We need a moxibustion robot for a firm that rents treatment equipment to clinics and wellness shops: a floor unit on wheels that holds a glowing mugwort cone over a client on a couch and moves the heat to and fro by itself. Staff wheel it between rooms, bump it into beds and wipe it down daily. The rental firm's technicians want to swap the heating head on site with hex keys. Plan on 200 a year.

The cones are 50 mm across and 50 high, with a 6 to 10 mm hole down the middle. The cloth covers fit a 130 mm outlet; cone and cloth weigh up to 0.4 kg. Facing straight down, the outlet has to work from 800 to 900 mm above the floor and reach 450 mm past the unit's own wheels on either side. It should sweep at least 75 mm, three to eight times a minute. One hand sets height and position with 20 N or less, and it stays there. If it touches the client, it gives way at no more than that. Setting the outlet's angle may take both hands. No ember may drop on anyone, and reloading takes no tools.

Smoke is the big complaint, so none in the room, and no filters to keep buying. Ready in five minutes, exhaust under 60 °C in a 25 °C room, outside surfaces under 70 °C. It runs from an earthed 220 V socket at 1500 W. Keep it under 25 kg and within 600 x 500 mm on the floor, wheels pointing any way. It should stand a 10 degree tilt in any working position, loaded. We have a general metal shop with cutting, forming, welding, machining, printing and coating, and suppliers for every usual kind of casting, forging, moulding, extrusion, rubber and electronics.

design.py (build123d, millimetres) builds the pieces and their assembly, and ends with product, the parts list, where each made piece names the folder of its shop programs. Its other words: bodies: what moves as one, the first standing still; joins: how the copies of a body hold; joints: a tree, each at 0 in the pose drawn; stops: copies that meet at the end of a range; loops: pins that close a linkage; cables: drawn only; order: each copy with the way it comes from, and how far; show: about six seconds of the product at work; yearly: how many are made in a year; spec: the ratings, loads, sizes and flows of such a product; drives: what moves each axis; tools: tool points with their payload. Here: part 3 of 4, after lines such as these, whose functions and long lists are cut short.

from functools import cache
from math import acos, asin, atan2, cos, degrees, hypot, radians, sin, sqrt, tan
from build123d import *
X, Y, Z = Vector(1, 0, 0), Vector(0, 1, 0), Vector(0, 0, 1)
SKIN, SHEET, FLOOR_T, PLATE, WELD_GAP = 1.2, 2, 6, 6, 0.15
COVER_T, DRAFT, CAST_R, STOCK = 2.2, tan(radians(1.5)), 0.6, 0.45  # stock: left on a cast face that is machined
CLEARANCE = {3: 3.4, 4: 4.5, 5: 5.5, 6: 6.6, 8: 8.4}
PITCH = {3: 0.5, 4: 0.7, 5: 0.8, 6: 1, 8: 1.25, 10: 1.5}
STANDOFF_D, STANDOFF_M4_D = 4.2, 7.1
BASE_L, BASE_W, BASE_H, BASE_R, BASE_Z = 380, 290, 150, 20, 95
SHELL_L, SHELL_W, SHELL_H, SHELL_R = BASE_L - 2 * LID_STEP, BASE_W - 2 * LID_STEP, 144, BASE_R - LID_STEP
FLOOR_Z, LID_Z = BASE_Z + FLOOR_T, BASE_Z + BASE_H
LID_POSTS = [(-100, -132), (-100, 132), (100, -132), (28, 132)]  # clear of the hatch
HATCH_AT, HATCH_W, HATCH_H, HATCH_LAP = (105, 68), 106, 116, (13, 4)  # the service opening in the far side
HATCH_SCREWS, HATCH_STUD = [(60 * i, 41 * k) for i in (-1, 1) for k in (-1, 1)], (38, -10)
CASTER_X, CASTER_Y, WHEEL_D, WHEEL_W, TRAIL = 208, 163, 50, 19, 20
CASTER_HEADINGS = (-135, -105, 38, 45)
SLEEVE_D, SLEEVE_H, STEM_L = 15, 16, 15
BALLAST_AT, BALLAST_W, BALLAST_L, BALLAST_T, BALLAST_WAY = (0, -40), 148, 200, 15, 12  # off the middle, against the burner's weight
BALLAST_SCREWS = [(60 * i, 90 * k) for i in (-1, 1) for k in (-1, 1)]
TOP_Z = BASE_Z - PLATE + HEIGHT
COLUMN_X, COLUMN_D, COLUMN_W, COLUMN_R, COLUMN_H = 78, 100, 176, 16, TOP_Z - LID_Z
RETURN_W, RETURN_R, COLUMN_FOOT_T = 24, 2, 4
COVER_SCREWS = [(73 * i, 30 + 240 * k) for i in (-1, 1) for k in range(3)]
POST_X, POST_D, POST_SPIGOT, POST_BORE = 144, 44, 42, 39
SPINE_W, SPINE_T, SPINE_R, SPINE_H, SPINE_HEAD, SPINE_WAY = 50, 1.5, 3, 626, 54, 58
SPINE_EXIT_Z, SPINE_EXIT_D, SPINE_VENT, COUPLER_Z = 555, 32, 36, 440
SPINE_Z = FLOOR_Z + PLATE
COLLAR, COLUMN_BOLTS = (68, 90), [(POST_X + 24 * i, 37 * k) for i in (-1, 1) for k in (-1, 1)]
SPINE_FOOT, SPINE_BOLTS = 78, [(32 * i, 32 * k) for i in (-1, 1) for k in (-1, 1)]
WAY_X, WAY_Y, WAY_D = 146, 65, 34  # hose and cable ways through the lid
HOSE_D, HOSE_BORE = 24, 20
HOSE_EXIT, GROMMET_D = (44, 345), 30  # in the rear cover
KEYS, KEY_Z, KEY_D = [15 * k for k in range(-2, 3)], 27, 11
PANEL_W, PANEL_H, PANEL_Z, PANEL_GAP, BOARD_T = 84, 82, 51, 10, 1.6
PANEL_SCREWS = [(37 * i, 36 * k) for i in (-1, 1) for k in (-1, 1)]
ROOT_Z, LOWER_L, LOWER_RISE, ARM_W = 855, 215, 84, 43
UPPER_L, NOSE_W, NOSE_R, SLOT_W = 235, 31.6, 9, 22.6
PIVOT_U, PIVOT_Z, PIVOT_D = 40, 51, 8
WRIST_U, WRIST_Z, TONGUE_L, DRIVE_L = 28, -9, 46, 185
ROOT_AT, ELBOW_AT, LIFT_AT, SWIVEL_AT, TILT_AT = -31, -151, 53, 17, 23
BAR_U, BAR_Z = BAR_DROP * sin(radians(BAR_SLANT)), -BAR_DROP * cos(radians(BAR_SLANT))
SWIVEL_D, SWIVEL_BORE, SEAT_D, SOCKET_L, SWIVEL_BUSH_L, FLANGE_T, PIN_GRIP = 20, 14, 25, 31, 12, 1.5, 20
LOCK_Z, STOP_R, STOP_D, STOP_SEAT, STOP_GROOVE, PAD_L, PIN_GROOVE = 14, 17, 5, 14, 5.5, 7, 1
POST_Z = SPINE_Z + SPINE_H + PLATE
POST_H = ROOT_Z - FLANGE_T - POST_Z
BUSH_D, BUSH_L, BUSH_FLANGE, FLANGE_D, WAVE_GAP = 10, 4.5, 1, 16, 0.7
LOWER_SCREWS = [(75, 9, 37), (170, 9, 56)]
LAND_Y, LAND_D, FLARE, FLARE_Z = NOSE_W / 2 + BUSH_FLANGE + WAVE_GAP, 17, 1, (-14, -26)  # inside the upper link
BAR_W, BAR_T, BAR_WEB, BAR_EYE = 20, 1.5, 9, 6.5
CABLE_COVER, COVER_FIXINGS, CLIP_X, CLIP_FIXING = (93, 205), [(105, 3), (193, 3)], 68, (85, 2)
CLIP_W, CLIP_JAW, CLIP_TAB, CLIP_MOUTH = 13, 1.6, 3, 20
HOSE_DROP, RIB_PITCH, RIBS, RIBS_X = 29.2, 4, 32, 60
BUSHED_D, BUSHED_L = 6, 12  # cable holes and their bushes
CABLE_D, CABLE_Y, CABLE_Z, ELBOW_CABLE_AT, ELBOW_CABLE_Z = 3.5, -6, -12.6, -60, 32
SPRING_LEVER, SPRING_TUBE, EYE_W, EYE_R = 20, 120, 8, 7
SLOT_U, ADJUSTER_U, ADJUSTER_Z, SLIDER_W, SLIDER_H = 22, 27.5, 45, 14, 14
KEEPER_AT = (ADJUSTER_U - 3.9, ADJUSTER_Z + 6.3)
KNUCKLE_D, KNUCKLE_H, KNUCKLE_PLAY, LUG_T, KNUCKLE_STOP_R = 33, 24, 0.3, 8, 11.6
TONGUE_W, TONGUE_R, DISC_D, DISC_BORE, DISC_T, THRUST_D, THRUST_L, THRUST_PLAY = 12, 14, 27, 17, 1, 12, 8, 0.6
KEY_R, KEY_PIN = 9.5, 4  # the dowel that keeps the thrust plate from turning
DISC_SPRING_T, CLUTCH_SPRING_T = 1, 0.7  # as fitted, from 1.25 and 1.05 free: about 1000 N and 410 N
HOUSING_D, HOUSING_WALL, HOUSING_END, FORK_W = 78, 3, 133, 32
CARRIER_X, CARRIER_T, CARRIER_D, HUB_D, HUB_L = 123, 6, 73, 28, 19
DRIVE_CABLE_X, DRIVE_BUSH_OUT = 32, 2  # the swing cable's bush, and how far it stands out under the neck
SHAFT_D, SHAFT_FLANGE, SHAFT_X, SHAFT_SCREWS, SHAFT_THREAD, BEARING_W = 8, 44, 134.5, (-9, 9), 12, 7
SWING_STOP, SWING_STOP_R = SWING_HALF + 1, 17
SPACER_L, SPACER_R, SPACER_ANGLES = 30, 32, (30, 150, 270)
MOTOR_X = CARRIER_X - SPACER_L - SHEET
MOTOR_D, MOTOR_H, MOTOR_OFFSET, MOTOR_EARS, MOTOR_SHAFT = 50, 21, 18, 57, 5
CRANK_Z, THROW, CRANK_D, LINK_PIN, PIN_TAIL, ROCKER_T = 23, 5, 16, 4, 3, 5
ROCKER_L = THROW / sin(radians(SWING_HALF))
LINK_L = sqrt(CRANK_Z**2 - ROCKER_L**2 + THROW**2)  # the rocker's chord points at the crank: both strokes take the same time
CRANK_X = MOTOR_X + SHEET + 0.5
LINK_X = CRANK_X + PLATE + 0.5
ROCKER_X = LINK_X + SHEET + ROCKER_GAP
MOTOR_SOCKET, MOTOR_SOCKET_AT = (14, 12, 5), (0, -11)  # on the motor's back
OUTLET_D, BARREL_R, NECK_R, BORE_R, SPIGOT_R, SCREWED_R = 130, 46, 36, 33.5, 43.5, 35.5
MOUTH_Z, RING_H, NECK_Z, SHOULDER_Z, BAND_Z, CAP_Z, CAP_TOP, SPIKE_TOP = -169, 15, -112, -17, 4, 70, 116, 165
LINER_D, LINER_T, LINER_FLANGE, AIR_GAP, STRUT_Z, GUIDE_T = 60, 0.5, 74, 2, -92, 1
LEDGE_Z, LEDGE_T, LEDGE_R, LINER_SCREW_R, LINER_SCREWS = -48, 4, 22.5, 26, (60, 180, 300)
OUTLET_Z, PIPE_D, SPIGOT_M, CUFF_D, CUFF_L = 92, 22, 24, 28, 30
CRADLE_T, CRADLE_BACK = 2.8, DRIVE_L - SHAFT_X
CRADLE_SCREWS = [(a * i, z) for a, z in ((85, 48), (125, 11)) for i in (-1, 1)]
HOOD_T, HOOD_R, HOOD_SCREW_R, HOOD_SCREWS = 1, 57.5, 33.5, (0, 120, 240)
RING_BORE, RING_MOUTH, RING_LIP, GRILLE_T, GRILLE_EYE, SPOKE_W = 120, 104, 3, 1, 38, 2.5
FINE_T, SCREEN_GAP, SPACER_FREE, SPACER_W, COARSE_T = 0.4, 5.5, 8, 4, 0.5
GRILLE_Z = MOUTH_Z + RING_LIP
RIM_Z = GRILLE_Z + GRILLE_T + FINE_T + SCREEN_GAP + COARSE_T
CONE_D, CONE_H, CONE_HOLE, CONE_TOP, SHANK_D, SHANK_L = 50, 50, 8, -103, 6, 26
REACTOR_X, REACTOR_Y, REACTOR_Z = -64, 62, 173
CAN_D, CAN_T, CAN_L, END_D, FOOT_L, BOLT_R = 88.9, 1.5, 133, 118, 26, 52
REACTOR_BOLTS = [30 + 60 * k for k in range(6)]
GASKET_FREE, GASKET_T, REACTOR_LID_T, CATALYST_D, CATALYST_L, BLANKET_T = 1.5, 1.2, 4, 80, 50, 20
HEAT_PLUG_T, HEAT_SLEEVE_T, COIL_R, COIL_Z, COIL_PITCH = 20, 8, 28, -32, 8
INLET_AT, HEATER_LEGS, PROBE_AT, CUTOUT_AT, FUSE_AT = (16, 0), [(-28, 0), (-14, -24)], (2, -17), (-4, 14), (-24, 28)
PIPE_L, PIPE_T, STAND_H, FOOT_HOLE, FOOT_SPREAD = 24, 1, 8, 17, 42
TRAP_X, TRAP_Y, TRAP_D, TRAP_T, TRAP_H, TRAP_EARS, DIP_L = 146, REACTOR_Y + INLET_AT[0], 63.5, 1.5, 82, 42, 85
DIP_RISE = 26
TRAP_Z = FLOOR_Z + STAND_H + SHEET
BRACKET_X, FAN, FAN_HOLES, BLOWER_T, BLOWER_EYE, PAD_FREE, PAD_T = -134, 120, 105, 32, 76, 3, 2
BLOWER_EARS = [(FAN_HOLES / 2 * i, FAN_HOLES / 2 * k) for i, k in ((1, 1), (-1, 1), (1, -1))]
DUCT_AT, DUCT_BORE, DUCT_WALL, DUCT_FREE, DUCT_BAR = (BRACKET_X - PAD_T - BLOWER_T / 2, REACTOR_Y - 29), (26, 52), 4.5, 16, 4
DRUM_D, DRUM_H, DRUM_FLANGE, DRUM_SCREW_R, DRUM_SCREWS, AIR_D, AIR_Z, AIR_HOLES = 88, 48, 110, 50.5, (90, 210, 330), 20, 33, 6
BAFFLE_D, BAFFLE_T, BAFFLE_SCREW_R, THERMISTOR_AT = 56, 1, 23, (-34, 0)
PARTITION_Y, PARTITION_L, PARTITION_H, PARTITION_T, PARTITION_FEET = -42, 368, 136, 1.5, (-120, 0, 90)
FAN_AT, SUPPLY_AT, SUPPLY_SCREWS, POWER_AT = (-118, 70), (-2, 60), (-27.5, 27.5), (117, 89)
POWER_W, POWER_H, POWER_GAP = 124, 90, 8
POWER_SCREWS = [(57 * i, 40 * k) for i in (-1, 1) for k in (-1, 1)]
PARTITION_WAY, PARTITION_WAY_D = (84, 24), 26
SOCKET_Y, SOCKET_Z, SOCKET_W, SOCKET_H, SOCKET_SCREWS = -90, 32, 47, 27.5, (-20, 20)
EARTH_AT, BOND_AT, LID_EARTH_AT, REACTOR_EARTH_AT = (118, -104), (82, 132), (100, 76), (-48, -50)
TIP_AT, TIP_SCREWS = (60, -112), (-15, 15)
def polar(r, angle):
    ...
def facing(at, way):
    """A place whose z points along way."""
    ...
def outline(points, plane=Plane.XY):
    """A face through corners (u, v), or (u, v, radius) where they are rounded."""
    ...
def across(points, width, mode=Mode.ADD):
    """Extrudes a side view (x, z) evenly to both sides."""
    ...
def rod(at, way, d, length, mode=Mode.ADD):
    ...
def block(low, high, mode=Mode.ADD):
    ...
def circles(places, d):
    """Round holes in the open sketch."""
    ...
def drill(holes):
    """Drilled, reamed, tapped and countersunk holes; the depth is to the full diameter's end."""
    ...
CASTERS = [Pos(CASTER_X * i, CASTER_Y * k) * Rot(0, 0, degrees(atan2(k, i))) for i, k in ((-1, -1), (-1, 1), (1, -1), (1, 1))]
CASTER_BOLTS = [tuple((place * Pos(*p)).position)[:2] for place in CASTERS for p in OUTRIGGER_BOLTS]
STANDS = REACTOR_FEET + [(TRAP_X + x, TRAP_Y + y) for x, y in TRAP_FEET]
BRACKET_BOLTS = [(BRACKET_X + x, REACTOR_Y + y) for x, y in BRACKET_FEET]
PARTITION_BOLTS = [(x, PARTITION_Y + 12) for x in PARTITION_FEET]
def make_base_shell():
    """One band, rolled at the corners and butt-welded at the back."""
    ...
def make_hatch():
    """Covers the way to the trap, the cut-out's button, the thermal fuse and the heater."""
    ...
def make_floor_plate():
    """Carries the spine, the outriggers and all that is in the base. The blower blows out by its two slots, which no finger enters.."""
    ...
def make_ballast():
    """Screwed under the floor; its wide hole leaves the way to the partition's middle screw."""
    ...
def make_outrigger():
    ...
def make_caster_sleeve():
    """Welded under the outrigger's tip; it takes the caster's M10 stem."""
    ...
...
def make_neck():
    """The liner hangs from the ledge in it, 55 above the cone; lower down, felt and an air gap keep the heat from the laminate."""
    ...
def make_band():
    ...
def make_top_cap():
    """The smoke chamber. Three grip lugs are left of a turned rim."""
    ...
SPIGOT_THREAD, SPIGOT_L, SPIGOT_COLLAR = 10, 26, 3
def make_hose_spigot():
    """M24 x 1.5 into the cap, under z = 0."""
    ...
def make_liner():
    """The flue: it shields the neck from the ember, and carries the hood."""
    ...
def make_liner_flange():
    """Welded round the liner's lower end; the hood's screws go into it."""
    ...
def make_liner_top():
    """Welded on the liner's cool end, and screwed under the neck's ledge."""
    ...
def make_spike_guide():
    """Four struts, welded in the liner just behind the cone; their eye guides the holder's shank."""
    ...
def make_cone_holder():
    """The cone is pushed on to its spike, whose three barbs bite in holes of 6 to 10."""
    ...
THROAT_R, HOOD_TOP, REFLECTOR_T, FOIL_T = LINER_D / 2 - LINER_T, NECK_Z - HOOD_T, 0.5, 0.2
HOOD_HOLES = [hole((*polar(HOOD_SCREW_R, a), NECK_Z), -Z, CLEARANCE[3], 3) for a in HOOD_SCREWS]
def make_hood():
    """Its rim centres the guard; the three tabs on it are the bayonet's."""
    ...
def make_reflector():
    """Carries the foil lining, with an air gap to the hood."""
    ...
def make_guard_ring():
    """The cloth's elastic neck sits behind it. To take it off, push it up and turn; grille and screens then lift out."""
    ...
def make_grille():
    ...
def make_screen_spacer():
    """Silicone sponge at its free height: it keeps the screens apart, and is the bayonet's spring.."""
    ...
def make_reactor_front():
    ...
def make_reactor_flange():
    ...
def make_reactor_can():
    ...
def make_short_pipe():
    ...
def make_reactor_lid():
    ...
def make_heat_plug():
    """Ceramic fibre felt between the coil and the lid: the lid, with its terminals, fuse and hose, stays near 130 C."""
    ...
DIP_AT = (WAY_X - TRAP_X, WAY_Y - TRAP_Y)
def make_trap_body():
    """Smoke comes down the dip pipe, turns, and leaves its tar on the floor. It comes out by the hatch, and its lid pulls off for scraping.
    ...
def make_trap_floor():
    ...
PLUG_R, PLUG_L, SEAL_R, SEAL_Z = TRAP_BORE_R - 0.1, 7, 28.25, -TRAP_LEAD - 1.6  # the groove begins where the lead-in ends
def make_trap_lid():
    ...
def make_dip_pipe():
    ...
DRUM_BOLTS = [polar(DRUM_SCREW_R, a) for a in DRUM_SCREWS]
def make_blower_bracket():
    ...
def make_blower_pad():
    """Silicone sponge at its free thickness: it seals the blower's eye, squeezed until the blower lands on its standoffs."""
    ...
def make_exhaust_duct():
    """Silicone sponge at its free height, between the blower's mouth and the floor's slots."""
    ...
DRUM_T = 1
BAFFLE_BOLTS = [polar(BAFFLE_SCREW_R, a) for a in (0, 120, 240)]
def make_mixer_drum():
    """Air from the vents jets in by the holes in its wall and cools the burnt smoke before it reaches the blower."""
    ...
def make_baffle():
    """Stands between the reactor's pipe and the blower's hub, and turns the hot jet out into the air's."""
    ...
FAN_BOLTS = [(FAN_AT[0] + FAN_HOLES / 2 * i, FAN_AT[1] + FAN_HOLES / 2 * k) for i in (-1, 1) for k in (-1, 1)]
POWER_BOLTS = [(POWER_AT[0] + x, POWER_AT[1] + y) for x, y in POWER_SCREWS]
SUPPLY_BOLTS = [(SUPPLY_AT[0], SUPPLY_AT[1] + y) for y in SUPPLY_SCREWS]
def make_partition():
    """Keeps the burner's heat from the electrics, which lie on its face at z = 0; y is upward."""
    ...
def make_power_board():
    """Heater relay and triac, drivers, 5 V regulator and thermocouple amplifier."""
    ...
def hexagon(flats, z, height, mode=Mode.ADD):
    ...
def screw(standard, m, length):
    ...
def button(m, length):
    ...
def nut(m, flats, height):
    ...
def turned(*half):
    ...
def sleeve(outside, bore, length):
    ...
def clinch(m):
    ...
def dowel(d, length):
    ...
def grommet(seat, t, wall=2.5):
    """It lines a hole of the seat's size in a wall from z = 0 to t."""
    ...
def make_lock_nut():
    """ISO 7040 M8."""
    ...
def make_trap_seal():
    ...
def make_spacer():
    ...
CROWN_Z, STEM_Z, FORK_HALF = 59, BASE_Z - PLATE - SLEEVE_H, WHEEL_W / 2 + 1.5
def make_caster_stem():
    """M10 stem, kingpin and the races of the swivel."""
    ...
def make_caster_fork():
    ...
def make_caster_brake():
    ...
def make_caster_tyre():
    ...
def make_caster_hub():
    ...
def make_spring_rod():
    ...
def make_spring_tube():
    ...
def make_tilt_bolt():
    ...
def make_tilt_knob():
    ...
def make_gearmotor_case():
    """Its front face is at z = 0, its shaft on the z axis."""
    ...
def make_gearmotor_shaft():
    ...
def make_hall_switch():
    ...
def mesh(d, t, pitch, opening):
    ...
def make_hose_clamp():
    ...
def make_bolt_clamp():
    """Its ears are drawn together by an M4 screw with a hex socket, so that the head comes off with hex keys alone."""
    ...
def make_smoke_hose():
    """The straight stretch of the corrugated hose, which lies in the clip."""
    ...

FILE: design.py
def make_foil_lining():
    top, pleats = HOOD_TOP - REFLECTOR_T, 40
    rows = [(NECK_R + 1, top, 0.1), (NECK_R + 2.5, top - 4, 0.8), (HOOD_R - 9, -137, 1.6), (HOOD_R - 3.6, RIM_Z + 3, 1.6)]  # radius, z, depth of the pleats
    star = lambda r, z, depth: Wire.make_polygon([(*polar(r - depth * (k % 2), 180 * k / pleats), z) for k in range(2 * pleats)])
    with BuildPart() as part:
        add(Solid.make_loft([star(*row) for row in rows], ruled=True))
        add(Solid.make_loft([star(r - FOIL_T, z - FOIL_T, depth) for r, z, depth in rows], ruled=True), mode=Mode.SUBTRACT)
        rod((0, 0, top), -Z, 2 * THROAT_R, 1, Mode.SUBTRACT)
        drill(HOOD_HOLES)
    return part.part


def make_motor_socket():
    """The motor's and the Hall switch's leads end in it; the swing cable's plug enters at +x."""
    length, width, height = MOTOR_SOCKET
    with BuildPart() as part:
        block((-length / 2, -width / 2, -height), (length / 2, width / 2, 0))
        block((0, -2, -height - 1), (length / 2 - 1, 2, -height))
    return part.part


def make_cable_coupler():
    """Socket and latched plug, in line along y; the pad is at z = 0."""
    with BuildPart() as part:
        block((-10, -10, 0), (10, 10, 3))
        block((-7.5, -13, 3), (7.5, 13, 9))
        block((-2.5, -4, 9), (2.5, 10, 11))
    return part.part


def make_blanket_half():
    with BuildPart() as part:
        add(sleeve(CAN_D + 2 * BLANKET_T, CAN_D, CAN_L - 4))
        split(bisect_by=Plane.YZ)
    return part.part


def make_heater():
    with BuildPart() as part:
        with Locations(*[(0, 0, COIL_Z - COIL_PITCH * k) for k in range(6)]):
            Torus(COIL_R, 3.25)
        for x, y in HEATER_LEGS:
            for d, low, high in ((8, COIL_Z - 5.5 * COIL_PITCH, 0), (14, -REACTOR_LID_T - 3, -REACTOR_LID_T), (10, -REACTOR_LID_T, 8), (4, 8, 18)):
                rod((x, y, low), Z, d, high - low)
    return part.part


def stud_sensor(m, thread, flats, height, probe=0):
    """A sensor or cut-out that screws in by its stud."""
    with BuildPart() as part:
        hexagon(flats, 0, 4)
        rod((0, 0, 4), Z, flats - 1, height - 4)
        rod((0, 0, 0), -Z, m, thread)
        if probe:
            rod((0, 0, 0), -Z, 3, probe)
    return part.part


def make_reactor_gasket():
    with BuildPart() as part:
        with BuildSketch():
            Circle(END_D / 2)
            circles([(0, 0)], CAN_D - 2 * CAN_T)
            circles([polar(BOLT_R, a) for a in REACTOR_BOLTS], CLEARANCE[4])
        extrude(amount=GASKET_FREE)
    return part.part


def make_blower():
    """Its eye is in the face at z = 0; it blows toward -y."""
    r = FAN / 2 - 2
    with BuildPart() as part:
        with BuildSketch():
            Circle(r)
            Rectangle(r, FAN / 2, align=Align.MAX)
            for x, y in BLOWER_EARS:
                with Locations((0.85 * x, 0.85 * y)):
                    SlotCenterToCenter(0.3 * hypot(x, y), 10, rotation=degrees(atan2(y, x)))
            circles(BLOWER_EARS, CLEARANCE[4])
        extrude(amount=-BLOWER_T)
        with BuildSketch(Plane.XY.offset(-2)):
            Circle(r - 2)
            Rectangle(r - 2, FAN, align=Align.MAX)
        extrude(amount=4 - BLOWER_T, mode=Mode.SUBTRACT)
        rod((0, 0, 0), -Z, BLOWER_EYE - 2, 3, Mode.SUBTRACT)
        with BuildSketch(Plane.XY.offset(1 - BLOWER_T)):
            Circle(18)
            with PolarLocations(42, 18):
                Rectangle(10, 1, rotation=25)
        extrude(amount=BLOWER_T - 6)
    return part.part


def make_fan():
    """M4 on a 105 square."""
    with BuildPart() as part:
        with BuildSketch():
            RectangleRounded(FAN, FAN, 7)
            circles([(0, 0)], FAN - 4)
            circles([(x - FAN_AT[0], y - FAN_AT[1]) for x, y in FAN_BOLTS], CLEARANCE[4])
        extrude(amount=25)
        rod((0, 0, 0), Z, 42, 23)
        with BuildSketch():
            for angle in (0, 90):
                Rectangle(FAN - 2, 4, rotation=angle)
        extrude(amount=3)
        for k in range(7):
            add(Rot(0, 0, 360 * k / 7) * Pos(37, 0, 14) * Rot(32, 0, 0) * Solid.make_box(36, 26, 1.2, Plane((-18, -13, -0.6))))
    return part.part


def make_supply():
    """Its terminals lie on the step along its upper edge."""
    with BuildPart() as part:
        block((-48.5, -49.5, 0), (48.5, 36, 30))
        block((-48.5, 36, 0), (48.5, 49.5, 16))
        for y in SUPPLY_SCREWS:
            rod((0, y, 0), Z, 3, 5, Mode.SUBTRACT)
    return part.part


def make_mains_inlet():
    """IEC 60320 C14 with fuse drawer and two-pole switch; z = 0 is the wall's outer face."""
    with BuildPart() as part:
        block((-SOCKET_W / 2, -SOCKET_H / 2, -26), (SOCKET_W / 2, SOCKET_H / 2, 0))
        extrude(outline([(-28, -16, 3), (0, -27, 8), (28, -16, 3), (28, 16, 3), (0, 27, 8), (-28, 16, 3)]), 3)
        extrude(outline([(-22, -12), (-10, -12), (-6, -8), (-6, 8), (-10, 12), (-22, 12)], Plane.XY.offset(3)), -17, mode=Mode.SUBTRACT)
        for x, y in ((-17, -7), (-17, 7), (-12, 0)):
            block((x - 2, y - 1, -14), (x + 2, y + 1, -1))
        block((-4, -11, 3), (5, 11, 4))
        across([(9, 3), (22, 3), (22, 7), (15, 4.5), (9, 4.5)], 19)
        for y in SOCKET_SCREWS:
            rod((0, y, 0), Z, CLEARANCE[3], 3, Mode.SUBTRACT)
    return part.part


def make_tip_switch():
    with BuildPart() as part:
        with BuildSketch():
            SlotCenterToCenter(2 * TIP_SCREWS[1], 9)
            circles([(x, 0) for x in TIP_SCREWS], CLEARANCE[3])
        extrude(amount=2)
        block((-9, -9, 0), (9, 9, 22))
    return part.part


def make_earth_lug():
    with BuildPart() as part:
        add(sleeve(9, 4.3, 0.8))
        block((3.5, -2.5, 0), (16, 2.5, 0.8))
        block((9, -2.5, 0), (16, 2.5, 4))
    return part.part


def make_earth_tab():
    """A 6.3 blade on a ring, with the lead's locking receptacle pushed on."""
    with BuildPart() as part:
        add(sleeve(9, 4.3, 0.8))
        block((3.5, -3.15, 0), (16, 3.15, 0.8))
        block((7, -3.8, 0), (16, 3.8, 4))
    return part.part


# ---------------------------------------------------------------- places

COLUMN = Pos(COLUMN_X, 0, LID_Z)
PANEL = COLUMN * FASCIA * Location(Plane(origin=(0, 0, 0), x_dir=-Y, z_dir=-X))
PANEL_BOARD = PANEL * Pos(0, PANEL_Z, -PANEL_GAP - BOARD_T)
POST = Pos(POST_X, 0, POST_Z)
ROOT = Pos(POST_X, 0, ROOT_Z) * Rot(0, 0, ROOT_AT)
ELBOW = ROOT * Pos(LOWER_L, 0, LOWER_RISE + FLANGE_T) * Rot(0, 0, ELBOW_AT)
LINK = ELBOW * Pos(PIVOT_U, 0, PIVOT_Z) * Rot(0, -LIFT_AT, 0)
BAR = ELBOW * Pos(PIVOT_U + BAR_U, 0, PIVOT_Z + BAR_Z) * Rot(0, -LIFT_AT, 0)
WRIST = LINK * Pos(UPPER_L, 0, 0) * Rot(0, LIFT_AT, 0)
KNUCKLE = WRIST * Pos(WRIST_U, 0, WRIST_Z) * Rot(0, 0, SWIVEL_AT)
DRIVE = KNUCKLE * Pos(TONGUE_L, 0, 0) * Rot(0, -TILT_AT, 0)
HEAD = DRIVE * Pos(DRIVE_L, 0, 0)
SLIDER = ELBOW * Pos(PIVOT_U, 0, PIVOT_Z - SPRING_LEVER)
SPRING_RUN, SPRING_RISE = polar(UPPER_L, LIFT_AT)[0], polar(UPPER_L, LIFT_AT)[1] + SPRING_LEVER
SPRING_L = hypot(SPRING_RUN, SPRING_RISE)
SPRING = SLIDER * Rot(0, -degrees(atan2(SPRING_RISE, SPRING_RUN)), 0)
PARTITION = Location(Plane(origin=(0, PARTITION_Y, FLOOR_Z), x_dir=X, z_dir=-Y))
POWER_BOARD = PARTITION * Pos(*POWER_AT, POWER_GAP - PARTITION_T)
SUPPLY = PARTITION * Pos(*SUPPLY_AT)
SOCKET = Location(Plane(origin=(SHELL_L / 2, SOCKET_Y, BASE_Z + SOCKET_Z), x_dir=Y, z_dir=X))
REAR_COVER = COLUMN * Location(Plane.YZ.offset(COLUMN_BACK))
HATCH = Location(Plane(origin=(HATCH_AT[0], SHELL_W / 2 + SKIN, BASE_Z + HATCH_AT[1]), x_dir=X, z_dir=-Y))
COUPLER = Location(Plane(origin=(POST_X + 8, -SPINE_W / 2, SPINE_Z + COUPLER_Z), x_dir=X, z_dir=-Y))
TRAP = Pos(TRAP_X, TRAP_Y, TRAP_Z)
DIP_TOP = TRAP * Pos(*DIP_AT, TRAP_H + DIP_RISE)
SPIGOT = HEAD * facing((-BARREL_R, 0, OUTLET_Z), -X)
CASTER_AXES = [Pos(place.position) * Rot(0, 0, heading) for place, heading in zip(CASTERS, CASTER_HEADINGS)]
AXLES = [place * facing((TRAIL, 0, WHEEL_D / 2), Y) for place in CASTER_AXES]
FLIP = Rot(180, 0, 0)


def reactor(x):
    return Location(Plane(origin=(x, REACTOR_Y, REACTOR_Z), x_dir=Y, z_dir=X))


def drive(x):
    return DRIVE * Location(Plane.YZ.offset(x))


def below(x, y, z=BASE_Z):
    """A screw that goes in from underneath."""
    return Pos(x, y, z) * FLIP


def both_sides(place, half, inward=False):
    return [place * facing((0, side * half, 0), Y * (-side if inward else side)) for side in (1, -1)]


CAN_END = REACTOR_X + CAN_L
REACTOR_LID = reactor(CAN_END + GASKET_T + REACTOR_LID_T)
INLET_PIPE = reactor(CAN_END + GASKET_T) * Pos(*INLET_AT)
BRACKET = reactor(BRACKET_X)
BLOWER = reactor(BRACKET_X - PAD_T)
DRUM = BRACKET * Pos(0, 0, SHEET)

BAFFLE = DRUM * Pos(0, 0, DRUM_H - DRUM_T - SPACER_L - BAFFLE_T)
ELBOW_SOCKET = ROOT * Pos(LOWER_L, 0, LOWER_RISE)
SOCKETS = [POST * Pos(0, 0, POST_H), ELBOW_SOCKET]
PADS = [socket * facing(way * PIN_FLOOR - Z * (SOCKET_L / 2), way) for socket, way in zip(SOCKETS, (POST_PAD_WAY, ELBOW_PAD_WAY))] + [KNUCKLE * facing(-Y * (PIVOT_D / 2), -Y)]
LOWER_EYE = Pos(BAR_U, 0, BAR_Z)
UPPER_EYES = [ELBOW * Pos(PIVOT_U, 0, PIVOT_Z), WRIST]
ROCKER_PIN = Vector(*polar(ROCKER_L, ROCKER_AT))
REACH = ROCKER_PIN - Y * CRANK_Z
CRANK_AT = degrees(atan2(REACH.Y, REACH.X) - acos((THROW**2 + REACH.length**2 - LINK_L**2) / (2 * THROW * REACH.length)))
CRANK_PIN = Y * CRANK_Z + Vector(*polar(THROW, CRANK_AT))
CRANK = drive(CRANK_X) * Pos(0, CRANK_Z) * Rot(0, 0, CRANK_AT)
SWING_LINK = drive(LINK_X) * Pos(CRANK_PIN) * Rot(0, 0, degrees(atan2((ROCKER_PIN - CRANK_PIN).Y, (ROCKER_PIN - CRANK_PIN).X)))
ROCKER = drive(ROCKER_X) * Rot(0, 0, ROCKER_AT)
BEARINGS = [drive(CARRIER_X + CARRIER_T - BEARING_W), drive(CARRIER_X + CARRIER_T - HUB_L)]
CABLE_BUSHES = [ROOT * facing(ROOT_CABLE_AT + ROOT_CABLE_WAY * 5.5, ROOT_CABLE_WAY), ELBOW * facing(ELBOW_MOUTH + ELBOW_WAY, ELBOW_WAY), DRIVE * Pos(DRIVE_CABLE_AT - Z * DRIVE_BUSH_OUT)]
HALL = drive(MOTOR_X + 4) * Pos(*HALL_SCREW)
SWING_PLUG = drive(MOTOR_X - MOTOR_H) * Pos(*MOTOR_SOCKET_AT)
THRUST = DRIVE * Location(Plane(origin=(0, DISC_Y, 0), x_dir=X, z_dir=Y))
KNOB_Y = DISC_Y + THRUST_END
# earth studs, each at the face on which its lug lies; the inlet's earth has the first nut to itself, and the bonds lie over it
FLOOR_EARTH, FLOOR_BOND, REACTOR_EARTH = Pos(*EARTH_AT, FLOOR_Z), Pos(*BOND_AT, FLOOR_Z), reactor(CAN_END) * Pos(*REACTOR_EARTH_AT) * Rot(0, 0, 180)
LUGS = [FLOOR_EARTH, *[FLOOR_EARTH * Pos(0, 0, 4 + 0.8 * k) * Rot(0, 0, angle) for k, angle in enumerate((180, 120))], FLOOR_BOND, FLOOR_BOND * Pos(0, 0, 0.8) * Rot(0, 0, 180), REACTOR_EARTH]
TABS = [below(*LID_EARTH_AT, LID_Z - SKIN) * Rot(0, 0, -90), HATCH * Pos(*HATCH_STUD, SKIN) * Rot(0, 0, 90)]
SCREEN_Z = GRILLE_Z + GRILLE_T

if __name__ == "__main__":
    outrigger, caster_sleeve, lid_post, short_pipe, friction_pad, friction_disc = make_outrigger(), make_caster_sleeve(), make_lid_post(), make_short_pipe(), make_friction_pad(), make_friction_disc()
    swivel_bush, swivel_pin, pivot_bush, friction_bush, pivot_pin, spacer = make_swivel_bush(), make_swivel_pin(), make_pivot_bush(), make_friction_bush(), make_pivot_pin(), make_spacer()
    stem, fork, brake = make_caster_stem(), make_caster_fork(), make_caster_brake()
    assembly = Compound(children=[
        Pos(0, 0, BASE_Z) * make_base_shell(),  # Base shell-1
        Pos(0, 0, BASE_Z) * make_floor_plate(),  # Floor plate-1
        Pos(*BALLAST_AT, BASE_Z - BALLAST_T) * make_ballast(),  # Ballast-1
        *[below(BALLAST_AT[0] + x, BALLAST_AT[1] + y, BASE_Z - BALLAST_T) * button(6, 20) for x, y in BALLAST_SCREWS],  # Ballast screw
        Pos(0, 0, LID_Z) * make_base_lid(),  # Base lid-1
        HATCH * make_hatch(),  # Hatch-1
        *[HATCH * Pos(*p, 2 * SKIN) * clinch(3) for p in HATCH_SCREWS],  # Hatch nut
        *[HATCH * below(*p, 0) * button(3, 6) for p in HATCH_SCREWS],  # Hatch screw
        *[Pos(*p, FLOOR_Z) * lid_post for p in LID_POSTS],  # Lid post
        *[below(*p) * button(4, 16) for p in LID_POSTS],  # Lid screw
        *[p * Pos(0, 0, BASE_Z - PLATE) * outrigger for p in CASTERS],  # Outrigger
        *[Pos(*p, FLOOR_Z) * clinch(6) for p in CASTER_BOLTS],  # Floor nut
        *[below(*p, BASE_Z - PLATE) * button(6, 16) for p in CASTER_BOLTS],  # Outrigger screw
        *[p * Pos(0, 0, STEM_Z) * caster_sleeve for p in CASTERS],  # Caster sleeve
        *[p * stem for p in CASTER_AXES],  # Caster stem
        *[p * fork for p in CASTER_AXES],  # Caster fork
        *[p * brake for p in CASTER_AXES],  # Caster brake
        *[p * make_caster_hub() for p in AXLES],  # Caster hub
        *[p * make_caster_tyre() for p in AXLES],  # Caster tyre
        reactor(REACTOR_X) * make_reactor_can(),  # Reactor can-1
        reactor(REACTOR_X - SHEET) * make_reactor_front(),  # Reactor front-1
        reactor(CAN_END - SHEET) * make_reactor_flange(),  # Reactor flange-1
        *[p * short_pipe for p in (reactor(REACTOR_X - PIPE_L), INLET_PIPE, INLET_PIPE * Pos(0, 0, PIPE_L + 1))],  # Short pipe
        reactor(REACTOR_X + 6) * mesh(CATALYST_D, CATALYST_L, 6, 5),  # Catalyst-1
        reactor(REACTOR_X + 6) * sleeve(CAN_D - 2 * CAN_T, CATALYST_D - 2, CATALYST_L),  # Catalyst mat-1
        reactor(CAN_END + GASKET_T - HEAT_PLUG_T) * make_heat_plug(),  # Heat plug-1
        reactor(REACTOR_X + 6 + CATALYST_L) * sleeve(CAN_D - 2 * CAN_T + 0.6, CAN_D - 2 * (CAN_T + HEAT_SLEEVE_T), CAN_L + GASKET_T - 6 - CATALYST_L - HEAT_PLUG_T),  # Heat sleeve-1
        *[reactor(REACTOR_X) * Rot(0, 0, a) * make_blanket_half() for a in (0, 180)],  # Blanket half
        *[reactor(REACTOR_X + x) * sleeve(CAN_D + 2 * BLANKET_T + 0.6, CAN_D + 2 * BLANKET_T, 8) for x in (25, CAN_L - 35)],  # Blanket band
        reactor(CAN_END - (GASKET_FREE - GASKET_T) / 2) * make_reactor_gasket(),  # Reactor gasket-1
        reactor(CAN_END + GASKET_T) * make_reactor_lid(),  # Reactor lid-1
        *[REACTOR_LID * Pos(*polar(BOLT_R, a)) * button(4, 10) for a in REACTOR_BOLTS],  # Reactor screw
        *[reactor(CAN_END - SHEET) * below(*polar(BOLT_R, a), 0) * clinch(4) for a in REACTOR_BOLTS],  # Flange nut
        REACTOR_LID * make_heater(),  # Heater-1
        *[REACTOR_LID * Pos(*p) * nut(10, 16, 5) for p in HEATER_LEGS],  # Heater nut
        REACTOR_LID * Pos(*PROBE_AT) * stud_sensor(6, 6, 10, 12, 76),  # Thermocouple-1
        REACTOR_LID * Pos(*CUTOUT_AT) * stud_sensor(6, 6, 16, 18, 76),  # Cut-out-1
        REACTOR_LID * Pos(*FUSE_AT) * stud_sensor(4, 5, 10, 16),  # Thermal fuse-1
        *[Pos(*p, FLOOR_Z) * sleeve(12, 4.5, STAND_H) for p in STANDS],  # Ceramic spacer
        *[Pos(*p, TRAP_Z) * clinch(4) for p in STANDS],  # Stand nut
        *[below(*p) * button(4, 20) for p in STANDS],  # Stand screw
        INLET_PIPE * Pos(0, 0, 10) * sleeve(CUFF_D, PIPE_D - 1, CUFF_L),  # Coupling hose-1
        *[INLET_PIPE * Pos(0, 0, z) * make_hose_clamp() for z in (17, 33)],  # Coupling clamp
        TRAP * make_trap_body(),  # Trap body-1
        TRAP * Pos(0, 0, -SHEET) * make_trap_floor(),  # Trap floor-1
        TRAP * Pos(0, 0, TRAP_H) * make_trap_lid(),  # Trap lid-1
        TRAP * Pos(0, 0, TRAP_H + SEAL_Z) * make_trap_seal(),  # Trap seal-1
        DIP_TOP * Pos(0, 0, -DIP_L) * make_dip_pipe(),  # Dip pipe-1
        *[p * sleeve(CUFF_D, PIPE_D - 1, CUFF_L) for p in (DIP_TOP * Pos(0, 0, -22), SPIGOT * Pos(0, 0, SPIGOT_COLLAR))],  # Hose cuff
        *[p * make_bolt_clamp() for p in (DIP_TOP * below(0, 0, -12), HEAD * Location(Plane(origin=(-BARREL_R - 14, 0, OUTLET_Z), x_dir=-Z, z_dir=-X)) * Rot(0, 0, 180))],  # Hose clamp
        BRACKET * make_blower_bracket(),  # Blower bracket-1
        *[Pos(*p, FLOOR_Z + SHEET) * clinch(4) for p in BRACKET_BOLTS],  # Bracket nut
        *[BRACKET * below(*p, SHEET) * sleeve(STANDOFF_M4_D, 4, SHEET + PAD_T) for p in BLOWER_EARS],  # Blower standoff
        *[below(*p) * button(4, 12) for p in BRACKET_BOLTS],  # Bracket screw
        DRUM * make_mixer_drum(),  # Mixer drum-1
        BAFFLE * make_baffle(),  # Baffle-1
        *[DRUM * below(*p, DRUM_H - DRUM_T) * spacer for p in BAFFLE_BOLTS],  # Baffle spacer
        *[DRUM * Pos(*p, DRUM_H) * button(3, 6) for p in BAFFLE_BOLTS],  # Baffle screw
        *[BAFFLE * below(*p, 0) * nut(3, 5.5, 2.4) for p in BAFFLE_BOLTS],  # Baffle nut
        DRUM * below(*THERMISTOR_AT, DRUM_H - DRUM_T) * clinch(4),  # Sensor nut-1
        *[BRACKET * below(*p, 0) * button(3, 6) for p in DRUM_BOLTS],  # Drum screw
        *[BRACKET * Pos(*p, SHEET + DRUM_T) * Rot(0, 0, a + 30) * nut(3, 5.5, 2.4) for p, a in zip(DRUM_BOLTS, DRUM_SCREWS)],  # Drum nut
        DRUM * Pos(*THERMISTOR_AT, DRUM_H) * stud_sensor(4, 5, 7, 7, DRUM_H),  # Thermistor-1
        BLOWER * Pos(0, 0, (PAD_T - PAD_FREE) / 2) * make_blower_pad(),  # Blower pad-1
        BLOWER * make_blower(),  # Blower-1
        Pos(*DUCT_AT, (FLOOR_Z + REACTOR_Z - FAN / 2 - DUCT_FREE) / 2) * make_exhaust_duct(),  # Exhaust duct-1
        *[BLOWER * below(*p, -BLOWER_T) * button(4, 40) for p in BLOWER_EARS],  # Blower screw
        PARTITION * make_partition(),  # Partition-1
        *[Pos(*p, FLOOR_Z + PARTITION_T) * clinch(3) for p in PARTITION_BOLTS],  # Partition nut
        *[below(*p) * button(3, 10) for p in PARTITION_BOLTS],  # Partition screw
        PARTITION * Pos(*PARTITION_WAY, -PARTITION_T) * grommet(PARTITION_WAY_D, PARTITION_T),  # Partition grommet-1
        PARTITION * Pos(*FAN_AT) * make_fan(),  # Cooling fan-1
        *[PARTITION * below(*p, -PARTITION_T) * clinch(4) for p in FAN_BOLTS],  # Fan nut
        *[PARTITION * Pos(*p, 25) * button(4, 30) for p in FAN_BOLTS],  # Fan screw
        SUPPLY * make_supply(),  # Power supply-1
        *[PARTITION * below(*p, -PARTITION_T) * button(3, 5) for p in SUPPLY_BOLTS],  # Supply screw
        *[PARTITION * Pos(*p, -PARTITION_T) * sleeve(STANDOFF_D, 3, POWER_GAP) for p in POWER_BOLTS],  # Power standoff
        POWER_BOARD * make_power_board(),  # Power board-1
        *[POWER_BOARD * Pos(*p, BOARD_T) * button(3, 6) for p in POWER_SCREWS],  # Power board screw
        SOCKET * make_mains_inlet(),  # Mains inlet-1
        *[SOCKET * below(0, y, -SKIN) * clinch(3) for y in SOCKET_SCREWS],  # Inlet nut
        *[SOCKET * Pos(0, y, 3) * button(3, 6) for y in SOCKET_SCREWS],  # Inlet screw
        *[p * Pos(0, 0, -FLOOR_T) * dowel(4, 20) for p in (FLOOR_EARTH, FLOOR_BOND)],  # Earth stud
        *[p * dowel(4, 8) for p in (TABS[0] * Pos(0, 0, -SKIN), REACTOR_EARTH * Pos(0, 0, -SHEET), TABS[1] * Pos(0, 0, -SKIN))],  # Bond stud
        *[p * make_earth_lug() for p in LUGS],  # Earth lug
        *[p * make_earth_tab() for p in TABS],  # Earth tab
        *[p * Pos(0, 0, 0.8) * nut(4, 7, 3.2) for p in (LUGS[0], LUGS[2], LUGS[4], LUGS[5], *TABS)],  # Earth nut
        Pos(*TIP_AT, FLOOR_Z) * make_tip_switch(),  # Tip switch-1
        *[Pos(TIP_AT[0] + x, TIP_AT[1], FLOOR_Z + 2) * button(3, 5) for x in TIP_SCREWS],  # Tip switch screw
        Pos(POST_X, 0, FLOOR_Z) * make_spine_foot(),  # Spine foot-1
        Pos(POST_X, 0, SPINE_Z) * make_spine(),  # Spine-1
        Pos(POST_X, 0, LID_Z - SKIN - PLATE) * make_spine_collar(),  # Spine collar-1
        Pos(POST_X, 0, POST_Z - PLATE) * make_spine_head(),  # Spine head-1
        *[below(POST_X + x, y) * button(6, 12) for x, y in SPINE_BOLTS],  # Spine screw
        facing((POST_X, -SPINE_W / 2, SPINE_Z + SPINE_EXIT_Z), Y) * grommet(SPINE_EXIT_D, SPINE_T),  # Spine grommet-1
        COUPLER * make_cable_coupler(),  # Cable coupler-1
        POST * make_post(),  # Post-1
        COLUMN * make_column_shell(),  # Column shell-1
        COLUMN * FASCIA * make_fascia(),  # Fascia-1
        Pos(POST_X, 0, TOP_Z - SHEET) * make_column_cap(),  # Column cap-1
        Pos(0, 0, LID_Z) * make_column_foot(),  # Column foot-1
        *[Pos(*p, LID_Z + COLUMN_FOOT_T) * button(6, 12) for p in COLUMN_BOLTS],  # Column screw
        *[Pos(WAY_X, WAY_Y * side, LID_Z - SKIN) * grommet(WAY_D, SKIN + COLUMN_FOOT_T) for side in (-1, 1)],  # Cable grommet
        REAR_COVER * make_rear_cover(),  # Rear cover-1
        REAR_COVER * Pos(*HOSE_EXIT) * grommet(GROMMET_D, SKIN, (GROMMET_D - HOSE_D) / 2),  # Hose grommet-1
        *[REAR_COVER * below(*p, -SKIN) * clinch(4) for p in COVER_SCREWS],  # Cover nut
        *[REAR_COVER * Pos(*p, SKIN) * button(4, 6) for p in COVER_SCREWS],  # Cover screw
        PANEL * make_panel_lens(),  # Panel lens-1
        *[PANEL * below(x, PANEL_Z + y, 0) * sleeve(STANDOFF_D, 3, PANEL_GAP) for x, y in PANEL_SCREWS],  # Panel standoff
        PANEL_BOARD * make_panel_board(),  # Panel board-1
        *[PANEL_BOARD * below(*p, 0) * button(3, 6) for p in PANEL_SCREWS],  # Panel screw
        *[PANEL * below(x, KEY_Z, 0) * sleeve(KEY_D - 2, KEY_D - 3, PANEL_GAP) for x in KEYS],  # Touch key
        *[p * swivel_bush for p in (*SOCKETS, ELBOW_SOCKET * below(0, 0, -SOCKET_L))],  # Swivel bush
        SOCKETS[0] * Pos(0, 0, SWIVEL_BUSH_L - SOCKET_L) * make_post_bush(),  # Post bush-1
        *[p * swivel_pin for p in (ROOT, ELBOW)],  # Swivel pin
        *[s * Pos(STOP_R, 0, -STOP_SEAT) * dowel(STOP_D, 20) for s in SOCKETS],  # Stop dowel
        WRIST * Pos(WRIST_U + KNUCKLE_STOP_R, 0, WRIST_LOW) * dowel(STOP_D, 12),  # Swivel stop-1
        drive(CARRIER_X) * Pos(SWING_STOP_R, 0) * dowel(STOP_D, 10),  # Swing stop-1
        *[p * friction_pad for p in PADS],  # Friction pad
        *[p * Pos(0, 0, PAD_L + 5) * screw("ISO4026", 6, 5) for p in PADS],  # Friction screw
        ROOT * facing((-PIN_FLOOR - 12, 0, LOCK_Z), -X) * screw("ISO4026", 6, 12),  # Root lock screw-1
        ELBOW * facing((0, -PIN_FLOOR - 12, LOCK_Z), -Y) * screw("ISO4026", 6, 12),  # Elbow lock screw-1
        ROOT * make_lower_link(),  # Lower link-1
        ROOT * make_lower_cover(),  # Lower cover-1
        *[ROOT * below(x, y, z - COVER_T) * button(3, 8) for x, y, z in LOWER_SCREWS],  # Lower cover screw
        ROOT * Location(ROOT_FACE) * make_root_cap(),  # Root cap-1
        ELBOW * make_elbow_block(),  # Elbow block-1
        SLIDER * make_spring_slider(),  # Spring slider-1
        SLIDER * facing((0, -SLIDER_W / 2, 0), Y) * dowel(PIVOT_D, SLIDER_W),  # Slider dowel-1
        ELBOW * Pos(ADJUSTER_U, 0, ADJUSTER_Z) * screw("ISO4762", 5, 40),  # Adjuster-1
        ELBOW * facing((KEEPER_AT[0], NOSE_W / 2, KEEPER_AT[1]), -Y) * dowel(2.5, 24),  # Keeper dowel-1
        SPRING * make_spring_rod(),  # Gas spring rod-1
        SPRING * Pos(SPRING_L, 0, 0) * Rot(0, 0, 180) * make_spring_tube(),  # Gas spring tube-1
        *[p * pivot_bush for eye in UPPER_EYES for p in both_sides(eye * LOWER_EYE, SLOT_W / 2, True)],  # Pivot bush
        *[p * friction_bush for eye in UPPER_EYES for p in both_sides(eye, NOSE_W / 2)],  # Friction bush
        *[p * sleeve(FLANGE_D, BUSH_D + 0.2, WAVE_GAP + 0.1) for eye in UPPER_EYES for p in both_sides(eye, LAND_Y - WAVE_GAP - 0.1)],  # Wave washer
        *[eye * facing((0, 0, 0), Y) * pivot_pin for eye in UPPER_EYES],  # Pivot pin
        *[p * button(5, 10) for eye in UPPER_EYES for p in both_sides(eye, PIVOT_PIN_L / 2)],  # Pivot screw
        *[eye * LOWER_EYE * facing((0, -15, 0), Y) * dowel(PIVOT_D, 30) for eye in UPPER_EYES],  # Bar dowel
        LINK * make_upper_link(),  # Upper link-1
        LINK * make_top_trim(),  # Top trim-1
        BAR * make_lower_bar(),  # Lower bar-1
        *[BAR * Pos(*p, BAR_T - BAR_WEB) * clinch(3) for p in (*COVER_FIXINGS, CLIP_FIXING)],  # Bar nut
        BAR * make_cable_cover(),  # Cable cover-1
        *[BAR * below(*p, -BAR_WEB - COVER_T) * button(3, 6) for p in COVER_FIXINGS],  # Cable cover screw
        BAR * facing((RIBS_X, 0, -HOSE_DROP), X) * make_smoke_hose(),  # Smoke hose-1
        BAR * make_hose_clip(),  # Hose clip-1
        BAR * below(*CLIP_FIXING, -BAR_WEB - CLIP_TAB) * button(3, 6),  # Clip screw-1
        WRIST * make_wrist_block(),  # Wrist block-1
        WRIST * Pos(WRIST_U, 0, WRIST_LOW) * dowel(PIVOT_D, 40),  # Wrist dowel-1
        KNUCKLE * make_knuckle(),  # Knuckle-1
        *[KNUCKLE * p * pivot_bush for p in (Pos(0, 0, KNUCKLE_H / 2), below(0, 0, -KNUCKLE_H / 2))],  # Knuckle bush
        *[p * friction_disc for p in both_sides(KNUCKLE * Pos(TONGUE_L, 0, 0), TONGUE_W / 2)],  # Friction disc
        DRIVE * facing((0, -FORK_W / 2, 0), -Y) * make_tilt_bolt(),  # Tilt bolt-1
        THRUST * make_thrust_plate(),  # Thrust plate-1
        THRUST * Pos(KEY_R, 0, 0.4) * dowel(KEY_PIN, 8),  # Thrust dowel-1
        DRIVE * facing((0, KNOB_Y, 0), Y) * sleeve(16, 8.2, DISC_SPRING_T),  # Disc spring-1
        drive(ROCKER_X + ROCKER_T) * sleeve(16, 8.2, CLUTCH_SPRING_T),  # Clutch spring-1
        DRIVE * Location(Plane(origin=(0, KNOB_Y + DISC_SPRING_T, 0), x_dir=(0.87, 0, 0.5), z_dir=Y)) * make_tilt_knob(),  # Tilt knob-1
        DRIVE * make_drive_housing(),  # Drive housing-1
        drive(CARRIER_X) * make_bearing_carrier(),  # Bearing carrier-1
        *[DRIVE * facing(X * CARRIER_SCREW_X + way * (HOUSING_D / 2), way) * screw("ISO10642", 3, 8) for way in CARRIER_WAYS],  # Housing screw
        *[p * sleeve(22, 12.6, BEARING_W) for p in BEARINGS],  # Bearing outer ring
        *[p * sleeve(12.5, SHAFT_D, BEARING_W) for p in BEARINGS],  # Bearing inner ring
        drive(SHAFT_X) * make_swing_shaft(),  # Swing shaft-1
        BEARINGS[1] * Pos(0, 0, BEARING_W) * make_bearing_spacer(),  # Bearing spacer-1
        drive(ROCKER_X + ROCKER_T + CLUTCH_SPRING_T) * make_clutch_collar(),  # Clutch collar-1
        drive(ROCKER_X) * FLIP * make_lock_nut(),  # Clutch nut-1
        *[drive(MOTOR_X + SHEET) * Pos(*p) * spacer for p in SPACERS],  # Spacer
        drive(MOTOR_X) * make_motor_plate(),  # Motor plate-1
        *[drive(MOTOR_X) * below(*p, 0) * button(3, 6) for p in SPACERS],  # Plate screw
        *[drive(MOTOR_X + SHEET) * Pos(*p) * clinch(3) for p in MOTOR_SCREWS],  # Motor nut
        drive(MOTOR_X) * Pos(*HALL_SCREW) * sleeve(STANDOFF_D, 3, 4),  # Hall standoff-1
        drive(MOTOR_X) * Pos(0, CRANK_Z) * make_gearmotor_case(),  # Gearmotor case-1
        drive(MOTOR_X) * Pos(0, CRANK_Z) * Rot(0, 0, CRANK_AT) * make_gearmotor_shaft(),  # Gearmotor shaft-1
        *[drive(MOTOR_X) * below(*p, -1) * button(3, 5) for p in MOTOR_SCREWS],  # Motor screw
        SWING_PLUG * make_motor_socket(),  # Motor socket-1
        drive(MOTOR_X) * Pos(*MOTOR_WAY) * grommet(MOTOR_WAY_D, SHEET, 1.5),  # Plate grommet-1

        *[p * sleeve(BUSHED_D + 0.2, CABLE_D, BUSHED_L) for p in CABLE_BUSHES],  # Cable bush
        HALL * make_hall_switch(),  # Hall switch-1
        HALL * Pos(0, 0, 1.6) * button(3, 5),  # Hall screw-1
        CRANK * make_crank(),  # Crank-1
        CRANK * facing((0, 2 - CRANK_D / 2, PLATE / 2), -Y) * dowel(3, 2),  # Crank magnet-1
        CRANK * facing((-7, 0, PLATE / 2), -X) * screw("ISO4026", 3, 5),  # Hub screw-1
        SWING_LINK * make_swing_link(),  # Swing link-1
        SWING_LINK * Pos(0, 0, SHEET + 0.1) * make_crank_pin(),  # Crank pin-1
        ROCKER * Pos(ROCKER_L, 0, ROCKER_T + 0.1) * make_rocker_pin(),  # Rocker pin-1
        ROCKER * make_rocker(),  # Rocker-1
        HEAD * make_cradle(),  # Cradle-1
        *[HEAD * facing((SHAFT_SEAT, 0, z), X) * screw("ISO10642", 4, 8) for z in SHAFT_SCREWS],  # Shaft screw
        *[HEAD * facing((*polar(CRADLE_BORE + CRADLE_T, a), z), (*polar(1, a), 0)) * screw("ISO10642", 4, 16) for a, z in CRADLE_SCREWS],  # Cradle screw
        HEAD * make_neck(),  # Neck-1
        HEAD * make_band(),  # Band-1
        HEAD * make_top_cap(),  # Top cap-1
        SPIGOT * make_hose_spigot(),  # Hose spigot-1
        HEAD * Pos(0, 0, NECK_Z) * make_liner(),  # Liner-1
        HEAD * Pos(0, 0, NECK_Z) * make_liner_flange(),  # Liner flange-1
        HEAD * Pos(0, 0, LEDGE_Z - SHEET) * make_liner_top(),  # Liner top-1
        *[HEAD * Pos(*polar(LINER_SCREW_R, a), LEDGE_TOP) * button(3, 8) for a in LINER_SCREWS],  # Liner screw
        HEAD * Pos(0, 0, NECK_END) * sleeve(2 * BORE_R, LINER_D - 1, LEDGE_Z - SHEET - NECK_END),  # Liner wrap-1
        HEAD * Pos(0, 0, STRUT_Z) * make_spike_guide(),  # Spike guide-1
        HEAD * Pos(0, 0, SPIKE_TOP) * turned((0, 0), (1.5, 0), (1.5, -250), (0, -250)),  # Spike rod-1
        HEAD * Pos(0, 0, CAP_TOP) * turned((1.5, 0), (3, 0), (3, 3.9), (6, 3.9), (6, 6.9), (1.5, 6.9)),  # Spike nut-1
        HEAD * Pos(0, 0, CONE_TOP) * make_cone_holder(),  # Cone holder-1
        HEAD * Pos(0, 0, CONE_TOP - CONE_H) * sleeve(CONE_D, CONE_HOLE - 0.2, CONE_H),  # Moxa cone-1
        HEAD * make_hood(),  # Hood-1
        HEAD * make_reflector(),  # Reflector-1
        HEAD * make_foil_lining(),  # Foil lining-1
        *[HEAD * below(*polar(HOOD_SCREW_R, a), HOOD_TOP - REFLECTOR_T - FOIL_T) * button(3, 5) for a in HOOD_SCREWS],  # Hood screw
        HEAD * make_guard_ring(),  # Guard ring-1
        HEAD * Pos(0, 0, GRILLE_Z) * make_grille(),  # Grille-1
        HEAD * Pos(0, 0, SCREEN_Z) * mesh(RING_BORE - 0.6, FINE_T, 4, 1.8),  # Fine screen-1
        HEAD * Pos(0, 0, SCREEN_Z + FINE_T - (SPACER_FREE - SCREEN_GAP) / 2) * make_screen_spacer(),  # Screen spacer-1
        HEAD * Pos(0, 0, RIM_Z - COARSE_T) * mesh(RING_BORE - 0.6, COARSE_T, 8, 5.5),  # Coarse screen-1
    ])


# ---------------------------------------------------------------- product

WHITE, BLACK = "white paint", "black paint"
DC01, S235, A2, TURNING, CAST, POM, PHENOLIC, BRASS = "steel DC01", "mild steel S235", "stainless steel 304", "free-cutting steel 11SMnPb30", "aluminium A356", "acetal (POM)", "phenolic laminate", "brass C360"
MADE = {
    (DC01, WHITE): "Base shell, Base lid, Hatch",
    ("aluminium 5052-H32", WHITE): "Column shell, Fascia, Column cap, Column foot, Rear cover",
    ("aluminium 5052-H32", "aluminium"): "Motor plate",
    (S235, WHITE): "Floor plate, Lid post, Spine, Spine foot, Spine collar, Spine head, Post",
    (S235, BLACK): "Outrigger, Caster sleeve, Ballast",
    (DC01, BLACK): "Lower bar",
    (DC01, "blackened steel"): "Clutch collar",
    (TURNING, "blackened steel"): "Swing shaft, Thrust plate, Bearing spacer",
    (TURNING, "zinc steel"): "Swivel pin, Pivot pin, Crank pin, Rocker pin",
    (S235, "zinc steel"): "Crank",
    ("galvanised steel DX51D", "zinc steel"): "Partition, Blower bracket",
    (A2, "stainless steel"): "Reactor can, Reactor front, Reactor flange, Reactor lid, Short pipe, Trap body, Trap floor, Trap lid, Dip pipe, Baffle, Liner, Liner flange, Liner top, Spike guide",
    ("stainless steel 303", "stainless steel"): "Cone holder",
    ("aluminium 6061-T6", "aluminium"): "Hose spigot",
    (A2, BLACK): "Grille",
    (CAST, WHITE): "Lower link, Upper link, Wrist block, Knuckle",
    (CAST, BLACK): "Elbow block, Drive housing, Cradle",
    ("aluminium 6061-T6", BLACK): "Bearing carrier",
    ("aluminium 1050-H14", "aluminium"): "Mixer drum, Reflector",
    ("aluminium 3003-H14", WHITE): "Hood",
    (BRASS, "brass"): "Friction pad, Spring slider",
    ("brass C260", "brass"): "Swing link, Rocker",
    ("phosphor bronze", "bronze"): "Friction bush",
    (POM, "black plastic"): "Swivel bush, Post bush, Pivot bush",
    (PHENOLIC, "#2a2a2c plastic"): "Neck, Top cap, Guard ring, Friction disc",
    (PHENOLIC, "#f3f0e8 paint"): "Band",
    ("ABS", "black plastic"): "Lower cover, Root cap, Top trim, Cable cover",
    ("ABS", "white plastic"): "Hose clip",
    ("acrylic", "#141416 plastic"): "Panel lens",  # smoked: the readout shines through it
    ("foam", "grey rubber"): "Blower pad, Exhaust duct, Screen spacer",  # silicone sponge for 200 C
    ("felt", "white felt"): "Heat plug",  # ceramic fibre for 1200 C
    ("FR4", "green plastic"): "Power board, Panel board",
}
# Set screws, and all screws of the arm, the head and the blower, go in with thread-locker.
STANDARD = {
    "ISO7380 M3x5": "Supply screw, Tip switch screw, Hood screw, Motor screw, Hall screw",
    "ISO7380 M3x6": "Hatch screw, Drum screw, Baffle screw, Power board screw, Inlet screw, Panel screw, Plate screw, Cable cover screw, Clip screw",
    "ISO7380 M3x8": "Liner screw, Lower cover screw", "ISO7380 M3x10": "Partition screw", "ISO7380 M4x6": "Cover screw", "ISO7380 M4x10": "Reactor screw", "ISO7380 M4x12": "Bracket screw",
    "ISO7380 M4x16": "Lid screw", "ISO7380 M4x20": "Stand screw", "ISO7380 M4x30": "Fan screw", "ISO7380 M4x40": "Blower screw", "ISO7380 M5x10": "Pivot screw",
    "ISO7380 M6x12": "Spine screw, Column screw", "ISO7380 M6x16": "Outrigger screw", "ISO7380 M6x20": "Ballast screw",
    "ISO10642 M3x8": "Housing screw", "ISO10642 M4x8": "Shaft screw", "ISO10642 M4x16": "Cradle screw",
    "ISO4026 M3x5": "Hub screw", "ISO4026 M6x5": "Friction screw", "ISO4026 M6x12": "Root lock screw, Elbow lock screw",
    "ISO2338 2.5x24": "Keeper dowel", "ISO2338 4x8": "Thrust dowel", "ISO2338 8x14": "Slider dowel", "ISO2338 8x30": "Bar dowel", "ISO2338 8x40": "Wrist dowel",
    "CLINCH M3": "Hatch nut, Inlet nut, Partition nut, Bar nut, Motor nut", "CLINCH M4": "Sensor nut, Fan nut, Cover nut, Stand nut, Flange nut, Bracket nut", "CLINCH M6": "Floor nut",
    "STANDOFF M3x4": "Hall standoff", "STANDOFF M3x8": "Power standoff", "STANDOFF M3x10": "Panel standoff", "STANDOFF M4x4": "Blower standoff", "STUD M4x8": "Bond stud", "STUD M4x20": "Earth stud",
    "ISO4032 M3": "Drum nut, Baffle nut", "ISO4032 M4": "Earth nut", "ISO7040 M8": "Clutch nut", "ISO4035 M10x1": "Heater nut", "DIN466 M3": "Spike nut", "ROD M3x250": "Spike rod",
    "MAGNET 3x2": "Crank magnet", "ORING 56x2.5": "Trap seal", "BEARING 608": "Bearing outer ring, Bearing inner ring",
}


def thread(male, d, start, end, pitch=None):
    point = lambda p: list(p) if isinstance(p, tuple) else [0, 0, p]
    return {"male": male, "d": d, "pitch": pitch or PITCH[d], "from": point(start), "to": point(end)}


def unit(name, material, finish, grams, *threads):
    return {"bought": name, "material": material, "finish": finish, "grams": grams, **({"threads": list(threads)} if threads else {})}


CASTER, GAS_SPRING = "swivel castor 50 mm with brake, stem M10 x 15, 30 kg", "gas spring 6/15, stroke 80, 258 extended, 250 N"
GEARMOTOR = "flat gear motor 50 mm, 24 V DC 4 W, 5 rpm"
UNITS = {
    "Caster stem": unit(CASTER, "steel", "zinc steel", 45, thread(True, 10, STEM_Z, STEM_Z + STEM_L)),
    "Caster fork": unit(CASTER, "steel", "zinc steel", 50),
    "Caster brake": unit(CASTER, "PA6", "black plastic", 8),
    "Caster hub": unit(CASTER, "PP", "#8a8078 plastic", 12),
    "Caster tyre": unit(CASTER, "TPU", "black rubber", 20),
    "Catalyst": unit("oxidation catalyst, cordierite honeycomb 80 x 50", "ceramic", "#6a625a ceramic", 140),
    "Catalyst mat": unit("mineral felt mounting mat 4 mm, 1000 C", "felt", "grey felt", 20),
    "Blanket half": unit("ceramic fibre felt pipe shell 89 x 20, foil faced, 1200 C", "felt", "#c8c8c8 felt", 55),
    "Heat sleeve": unit("ceramic fibre felt tube 86 x 8, 1200 C", "felt", "white felt", 20),
    "Liner wrap": unit("ceramic fibre felt 4 mm, 1200 C", "felt", "white felt", 8),
    "Foil lining": {**unit("crinkled aluminium heat-shield foil 0.2", "aluminium", "aluminium", 8), "flexible": True},
    "Blanket band": {**unit("stainless band clamp 8 x 0.3", A2, "stainless steel", 8), "flexible": True},
    "Smoke hose": {**unit("corrugated hose 20 x 24, 135 C", "PP", "#8e8e8e plastic", 12), "flexible": True},
    "Reactor gasket": unit("ceramic fibre felt gasket 1.5 mm, 1200 C", "felt", "white felt", 3),
    "Heater": unit("sheathed coil heater 220 V 1400 W", A2, "stainless steel", 210, *[thread(True, 10, (*p, -REACTOR_LID_T), (*p, 8), 1) for p in HEATER_LEGS]),
    "Thermocouple": unit("type K thermocouple probe 3 x 70, M6", A2, "stainless steel", 14, thread(True, 6, 0, -6)),
    "Cut-out": unit("manual-reset stem thermostat 250 V 10 A 550 C, stem 3 x 70, M6, ceramic head", "ceramic", "white ceramic", 25, thread(True, 6, 0, -6)),
    "Thermal fuse": unit("thermal fuse 250 V 10 A 260 C in a ceramic holder, M4 stud", "ceramic", "white ceramic", 6, thread(True, 4, 0, -5)),
    "Thermistor": unit("NTC thermistor probe 10 k, 3 x 43, M4", A2, "stainless steel", 5, thread(True, 4, 0, -5)),
    "Ceramic spacer": unit("steatite spacer 12 x 4.5 x 8", "ceramic", "white ceramic", 2),
    "Coupling hose": unit("silicone hose 21 x 27", "silicone", "grey rubber", 8),
    "Hose cuff": unit("screw-on cuff of the corrugated smoke hose", "silicone", "#8e8e8e rubber", 8),
    "Coupling clamp": unit("worm-drive hose clamp 20-32", A2, "stainless steel", 12),
    "Hose clamp": unit("bolt hose clamp for 28 mm, M4 hex socket screw", A2, "stainless steel", 12),
    "Blower": unit("centrifugal blower 120 x 32, 24 V 40 W, 20 L/s at 400 Pa, with speed signal", "PBT-GF30 V0", "black plastic", 250),
    "Cooling fan": unit("fan 120 x 25, 24 V 5 W", "PBT-GF30 V0", "black plastic", 150),
    "Power supply": unit("enclosed power supply 220 V to 24 V 75 W", "aluminium", "aluminium", 250, *[thread(False, 3, (0, y, 0), (0, y, 5)) for y in SUPPLY_SCREWS]),
    "Mains inlet": unit("IEC C14 mains inlet 250 V 10 A with 10 A fuse and two-pole switch", "PA6 V0", "black plastic", 35),
    "Earth lug": unit("ring terminal M4", "copper", "tin", 1),
    "Earth tab": unit("ring tab terminal M4, 6.3 blade, with locking receptacle", "brass", "tin", 1.5),
    "Motor socket": unit("keyed 5-way connector, 2 mm pitch, on an adhesive base", "PA6 V0", "white plastic", 1),
    "Cable coupler": unit("keyed 5-way in-line connector, 2.5 mm pitch, on an adhesive mount", "PA6 V0", "black plastic", 3),
    "Tip switch": unit("tip-over switch 24 V", "PA6", "black plastic", 10),
    "Partition grommet": unit("grommet 26 x 1.5", "silicone", "black rubber", 2),
    "Hose grommet": unit("split grommet 30 x 1.2, bore 24", "rubber EPDM", "#d8d8d8 rubber", 3),
    "Cable grommet": unit("grommet 34 x 5", "rubber EPDM", "black rubber", 3),
    "Spine grommet": unit("grommet 32 x 1.5", "rubber EPDM", "black rubber", 1),
    "Plate grommet": unit("grommet 8 x 2", "rubber EPDM", "black rubber", 0.3),
    "Cable bush": unit("rubber cable bush 6 x 3.5 x 12", "rubber EPDM", "black rubber", 0.3),
    "Touch key": unit("capacitive touch key 9 x 10", "brass", "tin", 0.3),
    "Gas spring rod": unit(GAS_SPRING, "steel", "chrome", 45),
    "Gas spring tube": unit(GAS_SPRING, "steel", BLACK, 70),
    "Adjuster": unit("socket cap screw M5 x 40, threaded to the head", "steel", "blackened steel", 7, thread(True, 5, 0, -40)),
    **{name: unit(f"hardened dowel pin ISO 8734 5 x {length}", "bearing steel 100Cr6", "steel", round(0.154 * length, 1)) for name, length in (("Stop dowel", 20), ("Swivel stop", 12), ("Swing stop", 10))},
    "Tilt bolt": unit("star knob screw M8 x 45", "steel", "black plastic", 26, thread(True, 8, -23, -45)),
    "Tilt knob": unit("wing knob M8, 46 wide, brass insert", "PA6-GF30", "black plastic", 14, thread(False, 8, 0, 15)),
    "Wave washer": {**unit("wave spring washer 10.2 x 16, 1.7 free, 80 N at 0.7", "spring steel", "blackened steel", 0.3), "flexible": True},
